**Hand-over after visit: replacement battery tray**

The customer wholesales parts for a small four-wheel-drive vehicle built from 1976 to 1986. The battery trays on these vehicles rust through. They want a new one that owners can bolt on, 10,000 a year.

**It must fit** (left and right as seen facing the firewall)
- Battery: BCI group 24, 260 x 173 mm, up to 20 kg, long side to the firewall. A hold-down ledge 17 to 21 mm high runs along both long sides, with a notch at least 30 mm wide in the middle.
- Firewall: flat and upright, four 3/8-16 UNC bolts on 25.4 x 2 mm washers. From the lower left bolt, the others are 78 mm right; 50 mm left and 219 mm up; 231 mm right and 154 mm up.
- The customer's brace, which not every owner fits: it props the tray from below on four such bolts, heads up, 84 mm across by 36 mm. The rear pair is 138.5 mm ahead of the firewall, the left pair 3 mm right of the lower left firewall bolt. The brace's top is 45 mm below that bolt.
- The customer's slotted foot clamp for the front ledge: one 5/16-18 UNC bolt at 6 N m. A third of its pull reaches the battery. The clamp's heel, 12 mm from the bolt, returns the rest to the tray.
- An accessory outside the left end, on two No. 8 screws 105 mm apart. People will lean on it with 150 N.

**Targets**
- No permanent set at 5 g down or 3 g horizontally, without the brace.
- Air from -30 to 90 °C, with rain, road salt and battery acid. No red rust after 240 h of salt spray (ISO 9227).
- Nothing more than 270 mm ahead of the firewall.
- Mass up to 1.8 kg.
- Ex-works price up to $15.

The maker is a general metalwork firm with laser cutting, turning, tube bending, presses, welding and paint. It buys in castings, plastic mouldings, fasteners and plating.

The designer's answer:

## What the battery does to the firewall

The brief says 20 kg. I size for 23 kg, to leave room for a heavier battery:

- 5 g down: about 1,100 N.
- 3 g horizontally: 23 x 9.81 x 3 = 680 N.
- Clamp bolt at 6 N m: T/(0.2d) gives 3.7 to 3.8 kN. A third, about 1.2 kN, reaches the ledge.

The battery's centre stands 116 mm ahead of the firewall. The downward case therefore tips the tray with 1,100 x 0.116 = 128 N m, and the sideways case twists it with 79 N m.

## Choices that shape the tray

| Question | Option | Result |
|---|---|---|
| Carrying the weight | Shelf bracket on the two lower bolts | At 20 kg and 5 g, 114 N m on a bend 108 mm wide needs 4.2 mm of 355 MPa steel just to reach yield, while the two upper bolts stand idle |
| | Prop on the brace | Not every owner fits it |
| | **Low bracket and two diagonal arms** | Uses all four bolts; the arms pull, the bracket pushes |
| Holding the rear ledge | Second clamp | Only 29 mm between case and firewall, less the bracket and bolt heads; no room for a spanner |
| | Flat hooks | Fit one ledge height, not 17 to 21 mm |
| | **Lips sloping at 45°** | Meet any ledge in the range |
| Material | Moulded polypropylene | Creeps under the clamp's steady pull at 90 °C |
| | Stainless steel | Resists rust uncoated, but the sheet costs several times as much |
| | **Coated S355 steel** | Strong in thin sheet, cheap from coil |

## Arms that pull, a bracket that gets pried

The upper bolts are 219 and 154 mm above the lower pair. Shared equally, the tipping moment pulls each ear with 128/(0.219 + 0.154) = 340 N. That is only a few MPa along a 38.1 x 3.04 mm strip. The ear's bend matters more: on the right arm, 340 N x 23 mm over a bend 54 mm long gives 94 MPa. Swaying sideways loads the ears further.

The bracket has its worst moment when the battery lurches sideways. If the arms give no help, one lower bolt is pulled with 680 x 116/78 = 1,010 N. The lever from the foot to the washer's edge is 24 mm. Half the bracket, 54 mm wide and 3.42 mm thick, then sees 231 MPa. The arms' 3.04 mm strip would see 292 MPa, too close to yield once the washer's edge adds its local peak.

## Getting the case under the lips

The pan's rear wall carries two lips, 40 mm wide. From the front wall to their tips is 173.4 mm, so the 173 mm case drops in and is then pushed back. The lips cover a 17 mm ledge by 8 mm and a 21 mm ledge by 4 mm. Their slope turns a rearward push into a hold-down. Between them a 29 mm tongue enters the battery's notch and stops it sliding sideways.

This wall sets the pan's gauge. At 3 g rearward each lip takes 340 N back and, without friction, 340 N up. With a 21 mm ledge the levers at the wall's foot are 21 and 6.7 mm, so the moment is 9.4 N m. Spread over 60 mm of wall, that is 261 MPa in 1.9 mm sheet. In 1.5 mm it would be 419 MPa, past yield. Ordinary mild steel, at about 235 MPa, would also take a set.

## Giving the clamp somewhere to stand

The front wall turns outward into a platform 16 mm above the floor, just below the lowest ledge. A seat in it slopes down at 25° to the front. The bolt therefore leans away from the case, and the clamp's heel has a face to stand on, 12 mm down the slope from the bolt. Two darts stiffen the platform's bend.

The 1.9 mm sheet would hold little more than one thread. A bought weld nut gives 9.9 mm of thread. Its flange bears from below, so the bolt pulls it against the sheet.

## Bolt heads under a flat battery

Two pockets, 10 mm deep, take the brace bolts. A 2 mm washer and a 6 mm head stay 2 mm below the case. Each pocket's flat is 28 mm wide for the 25.4 mm washer. A T-shaped rib, 2.5 mm deep, stiffens the right half of the floor and drains into the middle pocket. Two 8 mm holes drain the rear; the bracket has a 16 mm hole under one of them.

## Pieces and how they are made

At 10,000 a year, dies pay for themselves. The arms come from strip slit to width, which leaves little scrap.

| Piece | Material | Process | What it asks of the shape |
|---|---|---|---|
| Pan | S355, 1.9 mm | Draw, restrike, trim, pierce, then cam-bend lips and tongue | Sloping pocket walls; inside corners of four thicknesses; no undercut before the last die |
| Firewall bracket | S355, 3.42 mm | Pierce, bend, part | Inside radius of one thickness |
| Left and right arm | S355, 3.04 mm | Pierce, fold, part | The same; washers clear of the ear bends |
| Accessory tab, 2 | S355, 2.66 mm | Pierce, bend, part | A flat foot for the electrodes |
| Weld nut | C10C steel | Bought: piloted, square, unplated | 17.9 mm hole for its 17.5 mm collar |

The clamp, brace, bolts and washers are the customer's.

## Welding first, coating last

1. Put the nut into the seat from below and projection weld it.
2. Spot weld the bracket under the floor in three places.
3. Spot weld both tabs to the left arm.
4. Hold pan and arms in a jig that copies the firewall. MIG weld the arms round their laps; the rim's 9 mm flat is too low for spot welds. Then lay a 25 mm MIG fillet at each side of the bracket's foot.
5. Plug the thread, phosphate, and powder coat to 80 µm.
6. After curing, pull the plug and let creeping wax into the thread and the open laps.

## Check against the brief

| Target | Verdict |
|---|---|
| Battery fit | Met for length and hold: 13 mm free at each end, 4 to 8 mm of lip over the ledge. Dropping in is to be tested: 0.4 mm is free at the lip tips, 0.3 mm once coated, which pressing tolerances could use up |
| Firewall bolts | Met on the given pattern at the bracket and the right ear: at least 2.2 mm of play each way in the slots, 1.5 mm in the ear. Not shown at the left ear: a centred washer clears the bend by only 0.3 mm, which folding tolerances can use up, so the bend must move away from the hole before release |
| Brace bolts | Met: 1.4 mm of play each way before a washer reaches the pocket's wall, heads 2 mm below the case |
| Clamp at 6 N m | To be tested: on a dry thread I expect local yield beside the nut and a set of less than 0.01 mm; wax could lower the 0.2 in the clamp sum to about 0.12, which raises the pull to 6.3 kN and the set with it; the seat must be stiffened, or the customer asked for a lower torque |
| Accessory, 150 N | Screws met: 4.5 mm holes 105 mm apart. Load to be tested: 191 MPa in the tab by sum; its spot weld needs a pull test |
| 5 g down | To be tested: highest estimate 300 MPa, at the platform's ends |
| 3 g sideways | To be tested: about 310 MPa in the right ear; the bracket just reaches yield at a washer's edge and needs thicker steel unless a sum at 20 kg, bolt tension included, stays below it |
| 3 g fore and aft | To be tested: forward, about 335 MPa at the left arm's toe and 380 MPa, past yield, at one small spot in the platform (380 x 20/23 = 330 MPa at the brief's 20 kg, but without the clamp's steady pull, so test it with the clamp tight); rearward, the slits beside the tongue may yield locally if the ledge is greasy. Both spots are to be recalculated at 20 kg with the clamp's pull added; whichever still passes 355 MPa must be reshaped or thickened |
| -30 to 90 °C | Met for the steel and its coat, cured at 190 °C; the wax is to be checked for cracks at -30 °C and for running at 90 °C |
| Battery acid, 240 h salt spray | **Missed** until a test shows otherwise: the coat cannot enter the laps at the bracket, the tabs and the nut, nor the plugged thread, and alone would leave bare steel to rust there. Creeping wax, firm at 90 °C, fills them after curing; whether it keeps red rust away for 240 h is to be tested before release, as are the clamp's pull on a waxed thread and the resistance of coat and wax to acid |
| 270 mm reach | Met: 239.5 mm, at the platform's front |
| 1.8 kg | **Missed: 2.0 kg.** A 1.5 mm pan would save a fifth of its mass but fails at the lips. Before release the customer is to be asked whether 2.0 kg will do |
| $15 | Not costed, so not shown; the ex-works price is to be worked out before tools are ordered. Served by coated steel, slit-strip arms and a bought nut |

Weak spots:

- Owners who drive rough tracks should fit the brace. Not all will, and a cracked tray can drop a live battery. Before release the tray must survive a rough-track endurance test with 20 kg and no brace; parts that crack need thicker steel, and so more mass.
- With the brace fitted, its washers cover the pocket holes, so the pockets drain slowly and can hold salt water or acid. Each needs a drain clear of washers and brace, which isn't in the model yet.
- A battery with a lower ledge, such as 10.5 mm, needs a clip-on packer. The brief's ledges are all 17 to 21 mm high, so none comes with the tray; the fitting sheet tells owners to measure the ledge first and not to fit a lower one without a packer.
- The firewall pattern, the ledge and the clamp must be measured on real examples before tools are cut.
- The model still has the present left ear bend, clamp seat and steel thicknesses, and unmeasured sizes for the firewall pattern, ledge and clamp.

design.py (build123d, millimetres) builds the pieces and their assembly, and ends with product, the parts list, where each made piece names the folder of its shop programs. Its other words: joins: how the copies of a body hold; order: each copy with the way it comes from, and how far; stands: false if it is held, hung or bolted down; mounted: what a wall, door or bench holds; part_of: the larger machine; carries: the load of its use; yearly: how many are made in a year; spec: the ratings, loads, sizes and flows of such a product.

FILE: design.py
"""Vehicle battery tray: a pressed pan with a weld nut, hung on a firewall bracket and two arms.

The kit's foot clamp, brace, bolts and washers are loose parts and are not drawn. The slotted clamp stands on its
heel just below the nut and rocks clear of the collar, so that its bolt drives the battery's ledge under the rear lips.
"""
from functools import cache
from math import cos, radians, sin, tan

from build123d import *


K = 0.38  # neutral layer of a bend whose inside radius is one thickness
FIREWALL_Y = 117  # bracket and both ears bolt to one flat firewall

# Battery: a hold-down ledge 17 to 21 high along each long side; a 10.5 ledge needs a clip-on packer to 19
CASE_W, LEDGE_H, CASE_CENTRE_H = 173, 19, 100

# Pan, from the middle of its floor
PAN_T = 1.9  # 14 gauge, for the walls' roots at 3 g
PAN_L, PAN_W = 290, 187  # the case drops in between the front wall and the lips' tips
RIM_H, REAR_RIM_H = 12, 10.5
CORNER_R, FLOOR_R, BLEND_R = 7.6, 2.9, 3.5
DIP_FLAT, DIP_DEPTH, DIP_SLOPE = 4, 4.5, 16
WALL_X, WALL_Y = PAN_L / 2 - PAN_T, PAN_W / 2 - PAN_T
POCKET_XS, POCKET_Y = (-104.5, -20.5), -39.5
POCKET_R, POCKET_DEPTH, POCKET_SLOPE = 29, 10, 36
BRACE_HOLE, BRACE_PITCH = 13.5, 36  # for 3/8-16 UNC bolts on USS washers, 25.4 x 2
RIB_X, RIB_L, RIB_W, RIB_DEPTH = 98.5, 171, 34, 2.5
CROSS_RIB_Y, CROSS_RIB_W, RIB_CORNER_R = -5.5, 25, 5
DIMPLE_AT, DIMPLE_R, DIMPLE_DEPTH, DIMPLE_TILT = (101.5, -4), 7, 0.3, 8
DRAIN_HOLE, DRAIN_X, DRAIN_Y = 8, 44.5, 83
PLATFORM_W, PLATFORM_R, PLATFORM_Y, PLATFORM_OUT, PLATFORM_BEND_R = 123, 80, -43.5, 29, 4
RAMP_SLOPE, RAMP_R, PLATFORM_END_R = 16, 40, 10  # the platform's ends run out into the rim without a notch
PLATFORM_H = RIM_H + PLATFORM_BEND_R
RAMP_X = PLATFORM_W / 2 + PLATFORM_BEND_R / tan(radians(RAMP_SLOPE))
SEAT_Y, SEAT_W, SEAT_SLOPE, SEAT_FLANK = -97, 26, 25, 30
DART_X, DART_DEPTH, DART_SLOPE, DART_FLANK, DART_R = 40, 7, 45, 35, 2
SPOT_D, SPOT_DEPTH, SPOT_PITCH, SPOT_Y = 4, 0.3, 43, 54  # the electrodes' dents at the bracket's welds
FORM_H, TRIM = 34, 4  # height of the drawn form; stock beyond the trim line

# Lips and tongue, bent in from the rear wall
LIP_W, LIP_Z, LIP_ROOT_R = 40, 14.5, 3.5
LIP_L, LIP_ANGLE = 13, 45  # 4 over the highest ledge, 8 over the lowest
TONGUE_W, TONGUE_Z = 29, 12
TONGUE_L, TONGUE_ANGLE = 8.3, 80  # as far into the notch of that ledge
SLIT_W = 4.5
SLIT_X = (TONGUE_W + SLIT_W) / 2
LIP_X = SLIT_X + (SLIT_W + LIP_W) / 2
FLAPS = [(x, LIP_Z, LIP_W, LIP_L, LIP_ANGLE) for x in (-LIP_X, LIP_X)] + [(0, TONGUE_Z, TONGUE_W, TONGUE_L, TONGUE_ANGLE)]

# Piloted square weld nut, 5/16-18 UNC for the clamp bolt, which is tightened to 6 N m
THREAD_D, THREAD_PITCH = 7.94, 1.411
NUT_COLLAR_D, NUT_COLLAR_H, NUT_MOUTH_D, NUT_EDGE_R = 17.5, PAN_T + 1, 11, 0.4
NUT_FLANGE_W, NUT_FLANGE_T, NUT_BARREL_D, NUT_BARREL_L = 22, 3, 12.5, 8.5
NUT_HOLE = NUT_COLLAR_D + 0.4
NUT_DOWN_SEAT = 12

# Firewall bracket
BRACKET_T = 3.42  # 10 gauge, for the prying at its bolts at 3 g sideways
BRACKET_X, BRACKET_W, BRACKET_H = -68.5, 108, 55
BRACKET_FOOT, BRACKET_DRAIN = 74, 16
BRACKET_DRAIN_AT = (-DRAIN_X - BRACKET_X, DRAIN_Y - FIREWALL_Y)
SLOT_W, SLOT_L, SLOT_PITCH, SLOT_Z = 14, 17, 78, 38.5  # for 3/8-16 UNC bolts on USS washers

# Arms, in the flat: x to the rear from the pan's middle, y up from its underside
ARM_T, ARM_W, EDGE_R = 3.04, 38.1, 1.5
EAR_HOLE = 12.5  # for 3/8-16 UNC bolts on USS washers
TOE_H = 5
RIGHT_SLOPE, RIGHT_HEEL, RIGHT_L = 45, -34.5, 270  # both arms' slopes and the left one's lean follow from the flat firewall
RIGHT_HOLE_FROM_END, RIGHT_HOLE_FROM_EDGE = 15.5, 13.5
LEFT_SLOPE, LEFT_HEEL, LEFT_LEAN, KNEE_H, SHOULDER_H = 57, -12, 7, 22, 257.5
LEFT_EAR_W, LEFT_EAR_R, LEFT_HOLE_FROM_FOLD, LEFT_HOLE_H = 28.5, 13, 13, 254

# Accessory tabs
TAB_T, TAB_W, TAB_L, TAB_CLIP = 2.66, 25.4, 39.5, 7
TAB_HOLE, TAB_HOLE_OUT = 4.5, 23  # clearance for No. 8 screws with lock nuts
TAB_FOOT = 20
TAB_ALONG, TAB_PITCH = 87.5, 105


def allowance(angle, t):
    """Flat length that a bend takes."""
    return radians(abs(angle)) * (1 + K) * t


def on_strip(heel, slope, along, across):
    """A point of an arm's blank, from the heel along and across its lower edge."""
    c, s = cos(radians(slope)), sin(radians(slope))
    return heel + along * c - across * s, along * s + across * c


FOLD_FROM = FIREWALL_Y - 2 * ARM_T
FOLD_TO = FOLD_FROM + allowance(90, ARM_T)
LEFT_HOLE_AT = (FOLD_TO + LEFT_HOLE_FROM_FOLD, LEFT_HOLE_H)
RIGHT_HOLE_AT = on_strip(RIGHT_HEEL, RIGHT_SLOPE, RIGHT_L - RIGHT_HOLE_FROM_END, RIGHT_HOLE_FROM_EDGE)
BRACE_HOLES = [(x, POCKET_Y + side * BRACE_PITCH / 2) for x in POCKET_XS for side in (-1, 1)]
DRAINS = [(side * DRAIN_X, DRAIN_Y) for side in (-1, 1)]
SEAT = Location((0, SEAT_Y, PLATFORM_H), (SEAT_SLOPE, 0, 0))
NUT_SEAT = SEAT * Pos(0, -NUT_DOWN_SEAT)
ON_BASE = (Align.CENTER, Align.CENTER, Align.MIN)
HANGING = (Align.CENTER, Align.CENTER, Align.MAX)


def level(shape, z):
    """The edges that lie flat at height z."""
    return ShapeList(e for e in shape.edges() if all(abs((e @ u).Z - z) < 1e-3 for u in (0, 0.5, 1)))


def rib_form(skin):
    """The hollow of the T-shaped rib."""
    top, grow = Plane.XY.offset(-skin), skin * tan(radians(POCKET_SLOPE / 2))
    with BuildPart() as rib:
        with BuildSketch(top) as plan:
            with Locations((RIB_X, 0)):
                SlotOverall(RIB_L + 2 * grow, RIB_W + 2 * grow, rotation=90)
            with Locations((POCKET_XS[1], CROSS_RIB_Y)):
                Rectangle(RIB_X - POCKET_XS[1], CROSS_RIB_W + 2 * grow, align=(Align.MIN, Align.CENTER))
            fillet(plan.vertices().sort_by_distance((RIB_X, CROSS_RIB_Y))[:2], RIB_CORNER_R - grow)
        extrude(amount=-RIB_DEPTH)
        draft(rib.faces() - rib.faces().filter_by(Plane.XY), -top, 90 - POCKET_SLOPE)
        fillet(level(rib, -skin - RIB_DEPTH), FLOOR_R + skin)
    return rib.part


def groove(width, flank, root_r, skin):
    """A trough along y with a flat root and sloping flanks; a V if it has no width."""
    drop = skin if width else skin / cos(radians(flank))
    half = width / 2 + skin * tan(radians(flank / 2)) if width else 0
    mouth = half + PLATFORM_H / tan(radians(flank))
    root = [(x, -drop) for x in sorted({-half, half})]
    with BuildPart() as trough:
        with BuildSketch(Plane.XZ) as section:
            Polygon(*root, (mouth, PLATFORM_H - drop), (-mouth, PLATFORM_H - drop), align=None)
            fillet(section.vertices().group_by(Axis.Y)[0], root_r + skin)
        extrude(amount=2 * PLATFORM_OUT, both=True)
    return trough.part


def platform_form(skin):
    """The room above the clamp platform, with its sloping seat and two darts."""
    wall, top, reach = -WALL_Y - skin, PLATFORM_H - skin, PLATFORM_OUT + TRIM + PAN_T - skin
    seat, dart = groove(SEAT_W, SEAT_FLANK, FLOOR_R, skin), groove(0, DART_FLANK, DART_R, skin)
    ahead = (Align.CENTER, Align.MAX, Align.MIN)
    with BuildPart() as under:
        with Locations((0, wall)):
            Box(2 * PLATFORM_R, reach, top, align=ahead)
        fillet(level(under, top).sort_by(Axis.Y)[-1], PLATFORM_BEND_R - skin)
        add(SEAT * seat, mode=Mode.SUBTRACT)
        fillet([e for e in level(under, top) if abs(e.center().X) < DART_X and e.length < PLATFORM_W], BLEND_R - skin)
        with Locations([Location((x, -WALL_Y - DART_DEPTH, PLATFORM_H), (-DART_SLOPE, 0, 0)) for x in (-DART_X, DART_X)]):
            add(dart, mode=Mode.SUBTRACT)
    with BuildPart() as room:
        with Locations((0, wall)):
            Box(2 * PLATFORM_R, reach, FORM_H, align=ahead)
        add(under, mode=Mode.SUBTRACT)
    return room.part


@cache
def pan_form(skin):
    """The room above the drawn sheet: down to its top face at skin 0, to its underside at one thickness."""
    top, grow = Plane.XY.offset(-skin), skin * tan(radians(POCKET_SLOPE / 2))
    rib, platform = rib_form(skin), platform_form(skin)
    with BuildPart() as room:
        with BuildSketch(top):
            with Locations([(x, POCKET_Y) for x in POCKET_XS]):
                SlotCenterToCenter(BRACE_PITCH, 2 * (POCKET_R + grow), rotation=90)
        extrude(amount=-POCKET_DEPTH, taper=90 - POCKET_SLOPE)
        fillet(level(room, -skin - POCKET_DEPTH), BLEND_R + skin)
        add(rib)
        fillet(room.edges(Select.NEW) - level(room, -skin), RIB_CORNER_R - skin)
        with BuildSketch(top):
            RectangleRounded(2 * (WALL_X + skin), 2 * (WALL_Y + skin), CORNER_R + skin)
        extrude(amount=FORM_H + skin)
        floor = room.faces().filter_by(Plane.XY).sort_by(SortBy.AREA)[-2]
        fillet([e for mouth in floor.inner_wires() for e in mouth.edges()], BLEND_R - skin)
        floor = room.faces().filter_by(Plane.XY).sort_by(SortBy.AREA)[-2]
        fillet(floor.outer_wire().edges(), FLOOR_R + skin)
        with BuildSketch(Plane(Location((*DIMPLE_AT, -RIB_DEPTH), (DIMPLE_TILT, 0, 0))).offset(-DIMPLE_DEPTH - skin)):
            RegularPolygon(DIMPLE_R + grow, 6, major_radius=False)
        extrude(amount=RIB_DEPTH - DIMPLE_DEPTH, taper=POCKET_SLOPE - 90)
        add(platform)
    return room.part


def trim():
    """What the trimming dies leave of the drawn shell, up to the roots of lips and tongue."""
    with BuildPart() as kept:
        with BuildSketch(Plane.XZ.offset(PAN_W / 2 + PLATFORM_OUT)) as front:
            Polygon((-RAMP_X, RIM_H), (RAMP_X, RIM_H), (0, RIM_H + RAMP_X * tan(radians(RAMP_SLOPE))), align=None)
            Rectangle(2 * PAN_L, 2 * RIM_H)
            fillet(front.vertices().sort_by_distance((0, 0))[1:3], RAMP_R)
        extrude(amount=CORNER_R + PAN_T - PAN_W - PLATFORM_OUT)
        with BuildSketch(Plane.XZ) as rear:
            Rectangle(2 * LIP_X + LIP_W, 2 * LIP_Z)
            Rectangle(2 * PAN_L, 2 * REAR_RIM_H)
            fillet(rear.vertices().group_by(Axis.Y)[-2].sort_by_distance((0, 0))[:2], LIP_ROOT_R)
            with Locations((0, TONGUE_Z)):
                Rectangle(TONGUE_W + 2 * SLIT_W, LIP_Z, align=(Align.CENTER, Align.MIN), mode=Mode.SUBTRACT)
                with GridLocations(2 * SLIT_X, 0, 2, 1):
                    Circle(SLIT_W / 2, mode=Mode.SUBTRACT)
        extrude(amount=-PAN_W)
        with BuildSketch() as plan:
            Rectangle(PAN_L + PAN_T, PAN_W + 2 * PAN_T)
            with Locations((0, PLATFORM_Y)):
                Circle(PLATFORM_R)
            fillet(plan.vertices().sort_by_distance((0, -WALL_Y))[:2], PLATFORM_END_R)
        extrude(amount=FORM_H, both=True, mode=Mode.INTERSECT)
        with BuildSketch(Plane.XY.offset(RIM_H - DIP_DEPTH)):  # the rim dips at each corner
            with GridLocations(PAN_L, PAN_W, 2, 2):
                Rectangle(2 * DIP_FLAT, 2 * DIP_FLAT)
        extrude(amount=2 * DIP_DEPTH, taper=DIP_SLOPE - 90, mode=Mode.SUBTRACT)
    return kept.part


def pan_shell():
    """The pan without its lips and tongue."""
    outside, inside, kept = pan_form(PAN_T), pan_form(0), trim()
    with BuildPart() as shell:
        add(outside)
        add(inside, mode=Mode.SUBTRACT)
        add(kept, mode=Mode.INTERSECT)
        with Locations(BRACE_HOLES):
            Hole(BRACE_HOLE / 2)
        with Locations(DRAINS):
            Hole(DRAIN_HOLE / 2)
        with Locations(NUT_SEAT):
            Hole(NUT_HOLE / 2, 2 * PAN_T)
        with Locations((BRACKET_X, SPOT_Y)), GridLocations(SPOT_PITCH, 0, 3, 1):
            Cone(SPOT_D / 4, SPOT_D / 2, SPOT_DEPTH, align=HANGING, mode=Mode.SUBTRACT)
    return shell.part


def lip(x, z, width, length, angle):
    """A flap of the rear wall, bent toward the battery from height z."""
    with BuildPart() as flap:
        with BuildSketch(Plane((x, WALL_Y, z))):
            Rectangle(width, PAN_T, align=(Align.CENTER, Align.MIN))
        revolve(axis=Axis((x, WALL_Y - PAN_T, z), (1, 0, 0)), revolution_arc=angle)
        way = Axis((0, 0, 0), (0, -sin(radians(angle)), cos(radians(angle))))
        extrude(flap.faces().sort_by(way)[-1], length)
        fillet(flap.edges().group_by(way)[-1].sort_by(SortBy.LENGTH)[:2], EDGE_R)
    return flap.part


def make_pan():
    shell, flaps = pan_shell(), [lip(*flap) for flap in FLAPS]
    with BuildPart() as pan:
        add([shell, *flaps])
    return pan.part


def make_weld_nut():
    """The collar stands through the seat; the bolt draws the flange, at z = 0, against the seat's underside."""
    with BuildPart() as nut:
        Cylinder(NUT_COLLAR_D / 2, NUT_COLLAR_H, align=ON_BASE)
        with BuildSketch():
            RectangleRounded(NUT_FLANGE_W, NUT_FLANGE_W, EDGE_R)
        extrude(amount=-NUT_FLANGE_T)
        Cylinder(NUT_BARREL_D / 2, NUT_BARREL_L, align=HANGING)
        fillet(level(nut, NUT_COLLAR_H) + level(nut, -NUT_FLANGE_T) + level(nut, -NUT_BARREL_L), NUT_EDGE_R)
        with Locations((0, 0, NUT_COLLAR_H)):
            CounterSinkHole(THREAD_D / 2, NUT_MOUTH_D / 2, counter_sink_angle=90)
    return nut.part


def angle_section(foot, leg, t):
    """An L with its outer corner at the origin, the foot along -x and the leg along +y."""
    with BuildSketch() as section:
        Polygon((0, 0), (0, leg), (-t, leg), (-t, t), (-foot, t), (-foot, 0), align=None)
        fillet(section.vertices().sort_by_distance((0, 0))[0], 2 * t)
        fillet(section.vertices().sort_by_distance((-t, t))[0], t)
    return section.sketch


def make_firewall_bracket():
    section = angle_section(BRACKET_FOOT, BRACKET_H, BRACKET_T)
    with BuildPart() as bracket:
        extrude(Plane.YZ * section, BRACKET_W / 2, both=True)
        fillet(bracket.edges().filter_by(Axis.Y).group_by(Axis.Z)[-1] + bracket.edges().filter_by(Axis.Z).group_by(Axis.Y)[0], EDGE_R)
        with BuildSketch(Plane.XZ):
            with Locations((0, SLOT_Z)), GridLocations(SLOT_PITCH, 0, 2, 1):
                SlotOverall(SLOT_L, SLOT_W, rotation=90)
        extrude(amount=BRACKET_T, mode=Mode.SUBTRACT)
        with Locations(BRACKET_DRAIN_AT):
            Hole(BRACKET_DRAIN / 2)
    return bracket.part


def make_tab():
    section = angle_section(TAB_FOOT, TAB_L, TAB_T)
    with BuildPart() as tab:
        extrude(Plane.YZ * section, TAB_W / 2, both=True)
        chamfer(level(tab, TAB_L).sort_by(Axis.X)[-1], TAB_CLIP)
        corners = tab.edges().filter_by(Axis.Y).filter_by_position(Axis.Z, TAB_L / 2, TAB_L)
        fillet(corners + tab.edges().filter_by(Axis.Z).group_by(Axis.Y)[0], EDGE_R)
        with Locations(Plane.XZ), Locations((0, TAB_HOLE_OUT)):
            Hole(TAB_HOLE / 2)
    return tab.part


def fold(plate, frame, angle):
    """Bends an arm toward the frame's +z. The bend starts on the frame's y axis, on the inner face, and +x moves."""
    flat, run = frame.to_local_coords(plate), allowance(angle, ARM_T)
    axis = Axis((0, 0, ARM_T), (0, -1, 0))
    still = split(flat, Plane.YZ, Keep.BOTTOM)
    flange = split(Pos(-run, 0) * flat, Plane.YZ, Keep.TOP)
    start, end = still.faces().sort_by(Axis.X)[-1].bounding_box(), flange.faces().sort_by(Axis.X)[0].bounding_box()
    with BuildPart() as bent:
        for share in (i / 8 for i in range(9)):
            low, high = start.min + (end.min - start.min) * share, start.max + (end.max - start.max) * share
            section = Face(Wire.make_polygon([low, (0, high.Y, low.Z), high, (0, low.Y, high.Z)]))
            add(frame * section.rotate(axis, angle * share))
        loft()
        add([frame * still, frame * flange.rotate(axis, angle)])
    return bent.part


def strip_foot(heel, slope):
    """The corners of an arm's foot, cut level with the pan's underside."""
    toe = heel - ARM_W / sin(radians(slope)) + TOE_H / tan(radians(slope))
    return [(toe, TOE_H), (toe, 0), (heel, 0)]


def right_ear():
    """The corners of the right arm's square end."""
    return [on_strip(RIGHT_HEEL, RIGHT_SLOPE, RIGHT_L, across) for across in (0, ARM_W)]


def left_ear():
    """The corners of the left arm's upper end, without the half round on its shoulder."""
    rise, side = tan(radians(LEFT_SLOPE)), FOLD_TO + LEFT_EAR_W
    toe = strip_foot(LEFT_HEEL, LEFT_SLOPE)[0][0]
    return [(side, (side - LEFT_HEEL) * rise), (side, SHOULDER_H), (toe + (SHOULDER_H - TOE_H) / rise, SHOULDER_H)]


def make_right_arm():
    with BuildPart() as arm:
        with BuildSketch() as blank:
            Polygon(*strip_foot(RIGHT_HEEL, RIGHT_SLOPE), *right_ear(), align=None)
            fillet(blank.vertices(), EDGE_R)
        extrude(amount=ARM_T)
        with Locations(RIGHT_HOLE_AT):
            Hole(EAR_HOLE / 2)
    return fold(arm.part, Plane((FOLD_FROM, 0, 0), (1, 0, 0), (0, 0, -1)), 90)


def make_left_arm():
    side = Vector(left_ear()[1])
    with BuildPart() as arm:
        with BuildSketch() as blank:
            Polygon(*strip_foot(LEFT_HEEL, LEFT_SLOPE), *left_ear(), align=None)
            with Locations(side - (LEFT_EAR_R, 0)):
                Circle(LEFT_EAR_R)
            fillet(blank.vertices().sort_by_distance(side)[1:], EDGE_R)
        extrude(amount=ARM_T)
        with Locations(LEFT_HOLE_AT):
            Hole(EAR_HOLE / 2)
    eared = fold(arm.part, Plane((FOLD_FROM, 0, ARM_T), (1, 0, 0), (0, 0, 1)), 90)
    return fold(eared, Plane((0, KNEE_H, 0), (0, 1, 0), (0, 0, -1)), LEFT_LEAN)


# Where the pieces sit
FLOOR_Z = POCKET_DEPTH + PAN_T
PAN_AT = Pos(0, 0, FLOOR_Z)
LEFT_AT = Plane((-PAN_L / 2 - ARM_T, 0, POCKET_DEPTH), (0, 1, 0), (1, 0, 0)).location
RIGHT_AT = Plane((PAN_L / 2, 0, POCKET_DEPTH), (0, 1, 0), (1, 0, 0)).location
ABOVE_KNEE = LEFT_AT * Location((0, KNEE_H, -ARM_T), (-LEFT_LEAN, 0, 0)) * Pos(0, -KNEE_H - allowance(LEFT_LEAN, ARM_T), ARM_T)


def tab_place(along, turn):
    """On the left arm's outer face, with the leg on the arm's centre line."""
    return ABOVE_KNEE * Pos(*on_strip(LEFT_HEEL, LEFT_SLOPE, along, ARM_W / 2)) * Rot(Z=LEFT_SLOPE + turn) * Rot(X=180) * Pos(0, TAB_T / 2)


if __name__ == "__main__":
    tab = make_tab()
    assembly = Compound(children=[
        PAN_AT * make_pan(),  # Pan-1
        PAN_AT * NUT_SEAT * Pos(0, 0, -PAN_T) * make_weld_nut(),  # Weld nut-1
        Pos(BRACKET_X, FIREWALL_Y, POCKET_DEPTH - BRACKET_T) * make_firewall_bracket(),  # Firewall bracket-1
        LEFT_AT * make_left_arm(),  # Left arm-1
        RIGHT_AT * make_right_arm(),  # Right arm-1
        tab_place(TAB_ALONG, 180) * tab,  # Accessory tab-1
        tab_place(TAB_ALONG + TAB_PITCH, 0) * tab,  # Accessory tab-2
    ])

STEEL = "structural steel S355"  # S355MC cold-forming coil (EN 10149-2), which bends at half its thickness
BLACK = "#242126 paint"  # semi-gloss powder over phosphate, put on after welding
LIP_PUSH = [0, cos(radians(LIP_ANGLE)), sin(radians(LIP_ANGLE))]
LEDGE_Y = WALL_Y - (LEDGE_H - LIP_Z - PAN_T * tan(radians(LIP_ANGLE / 2))) * tan(radians(LIP_ANGLE))  # where the lips stop the case
product = {
    "name": "Vehicle battery tray",
    "yearly": 10000,
    "part_of": "four-wheel-drive vehicle",
    "pieces": {
        "Pan": {"folder": "pan", "material": STEEL, "finish": BLACK},
        "Weld nut": {"bought": "piloted square weld nut 5/16-18 UNC, four projections, unplated",
                     "material": "cold-heading steel C10C", "finish": BLACK,
                     "threads": [{"male": False, "d": THREAD_D, "pitch": THREAD_PITCH, "from": [0, 0, NUT_COLLAR_H], "to": [0, 0, -NUT_BARREL_L]}]},
        "Firewall bracket": {"folder": "firewall_bracket", "material": STEEL, "finish": BLACK},
        "Left arm": {"folder": "left_arm", "material": STEEL, "finish": BLACK},
        "Right arm": {"folder": "right_arm", "material": STEEL, "finish": BLACK},
        "Accessory tab": {"folder": "tab", "material": STEEL, "finish": BLACK},
    },
    "joins": [
        ["Weld nut-1", "Pan-1", "weld"],  # a 3.5 projection at each corner of the flange, drawn as melted flat
        ["Firewall bracket-1", "Pan-1", "weld"],  # three spot welds through the floor, and a 25 mm MIG fillet at each side of the foot
        ["Left arm-1", "Pan-1", "weld"],  # each arm: MIG seams all round its lap on the rim, beads not drawn
        ["Right arm-1", "Pan-1", "weld"],
        ["Accessory tab-1", "Left arm-1", "weld"],  # spot welded through the foot
        ["Accessory tab-2", "Left arm-1", "weld"],
    ],
    "order": [
        {"put": ["Pan-1"]},
        {"put": ["Weld nut-1"], "path": [list(NUT_SEAT.z_axis.direction * -(NUT_COLLAR_H + 0.5)), [0, 0, -30]]},
        {"put": ["Firewall bracket-1"], "from": [0, 0, -1], "travel": 70},
        {"group": "left side", "steps": [
            {"put": ["Left arm-1"]},
            {"put": ["Accessory tab-1", "Accessory tab-2"], "from": [-1, 0, 0], "travel": 40},
        ]},
        {"put": ["@left side"], "from": [-1, 0, 0], "travel": 50},
        {"put": ["Right arm-1"], "from": [1, 0, 0], "travel": 50},
    ],
    "stands": False,
    "mounted": ["Firewall bracket-1", "Left arm-1", "Right arm-1"],  # by four 3/8-16 bolts with USS washers and lock nuts
    "carries": [{"on": ["Pan-1"], "newtons": 230}],  # a 23 kg battery
    "spec": {
        "use": "vehicle, outdoor",
        "celsius": [-30, 90],
        "grams": 2000,
        "mates": [["Weld nut-1", "5/16-18"], ["Firewall bracket-1", f"holes {SLOT_PITCH}"],
                  ["Pan-1", "BCI group 24 case"]],
        "loads": [
            {"on": "Pan-1", "newtons": 1100, "way": [0, 0, -1]},  # that battery at 5 g, with no brace under the pan
            *[{"on": "Pan-1", "newtons": round(680 / 2 / LIP_PUSH[1]), "way": LIP_PUSH, "at": [x, LEDGE_Y, FLOOR_Z + LEDGE_H]}
              for x in (-LIP_X, LIP_X)],  # at 3 g, on both sloping lips
            {"on": "Weld nut-1", "newtons": 1230, "way": list(NUT_SEAT.z_axis.direction),
             "at": [0, LEDGE_Y - CASE_W, FLOOR_Z + LEDGE_H]},  # the clamp: 3.7 kN in its bolt, less the two thirds that its heel returns
            {"on": "Weld nut-1", "newtons": 680, "way": [0, -1, 0]},  # at 3 g against the clamp
            {"on": "Pan-1", "newtons": 680, "way": [1, 0, 0], "at": [0, 0, FLOOR_Z + CASE_CENTRE_H]},  # at 3 g sideways
            {"on": "Accessory tab-2", "newtons": 150, "way": [0, sin(radians(LEFT_SLOPE)), -cos(radians(LEFT_SLOPE))]},  # a hand
        ],
    },
}
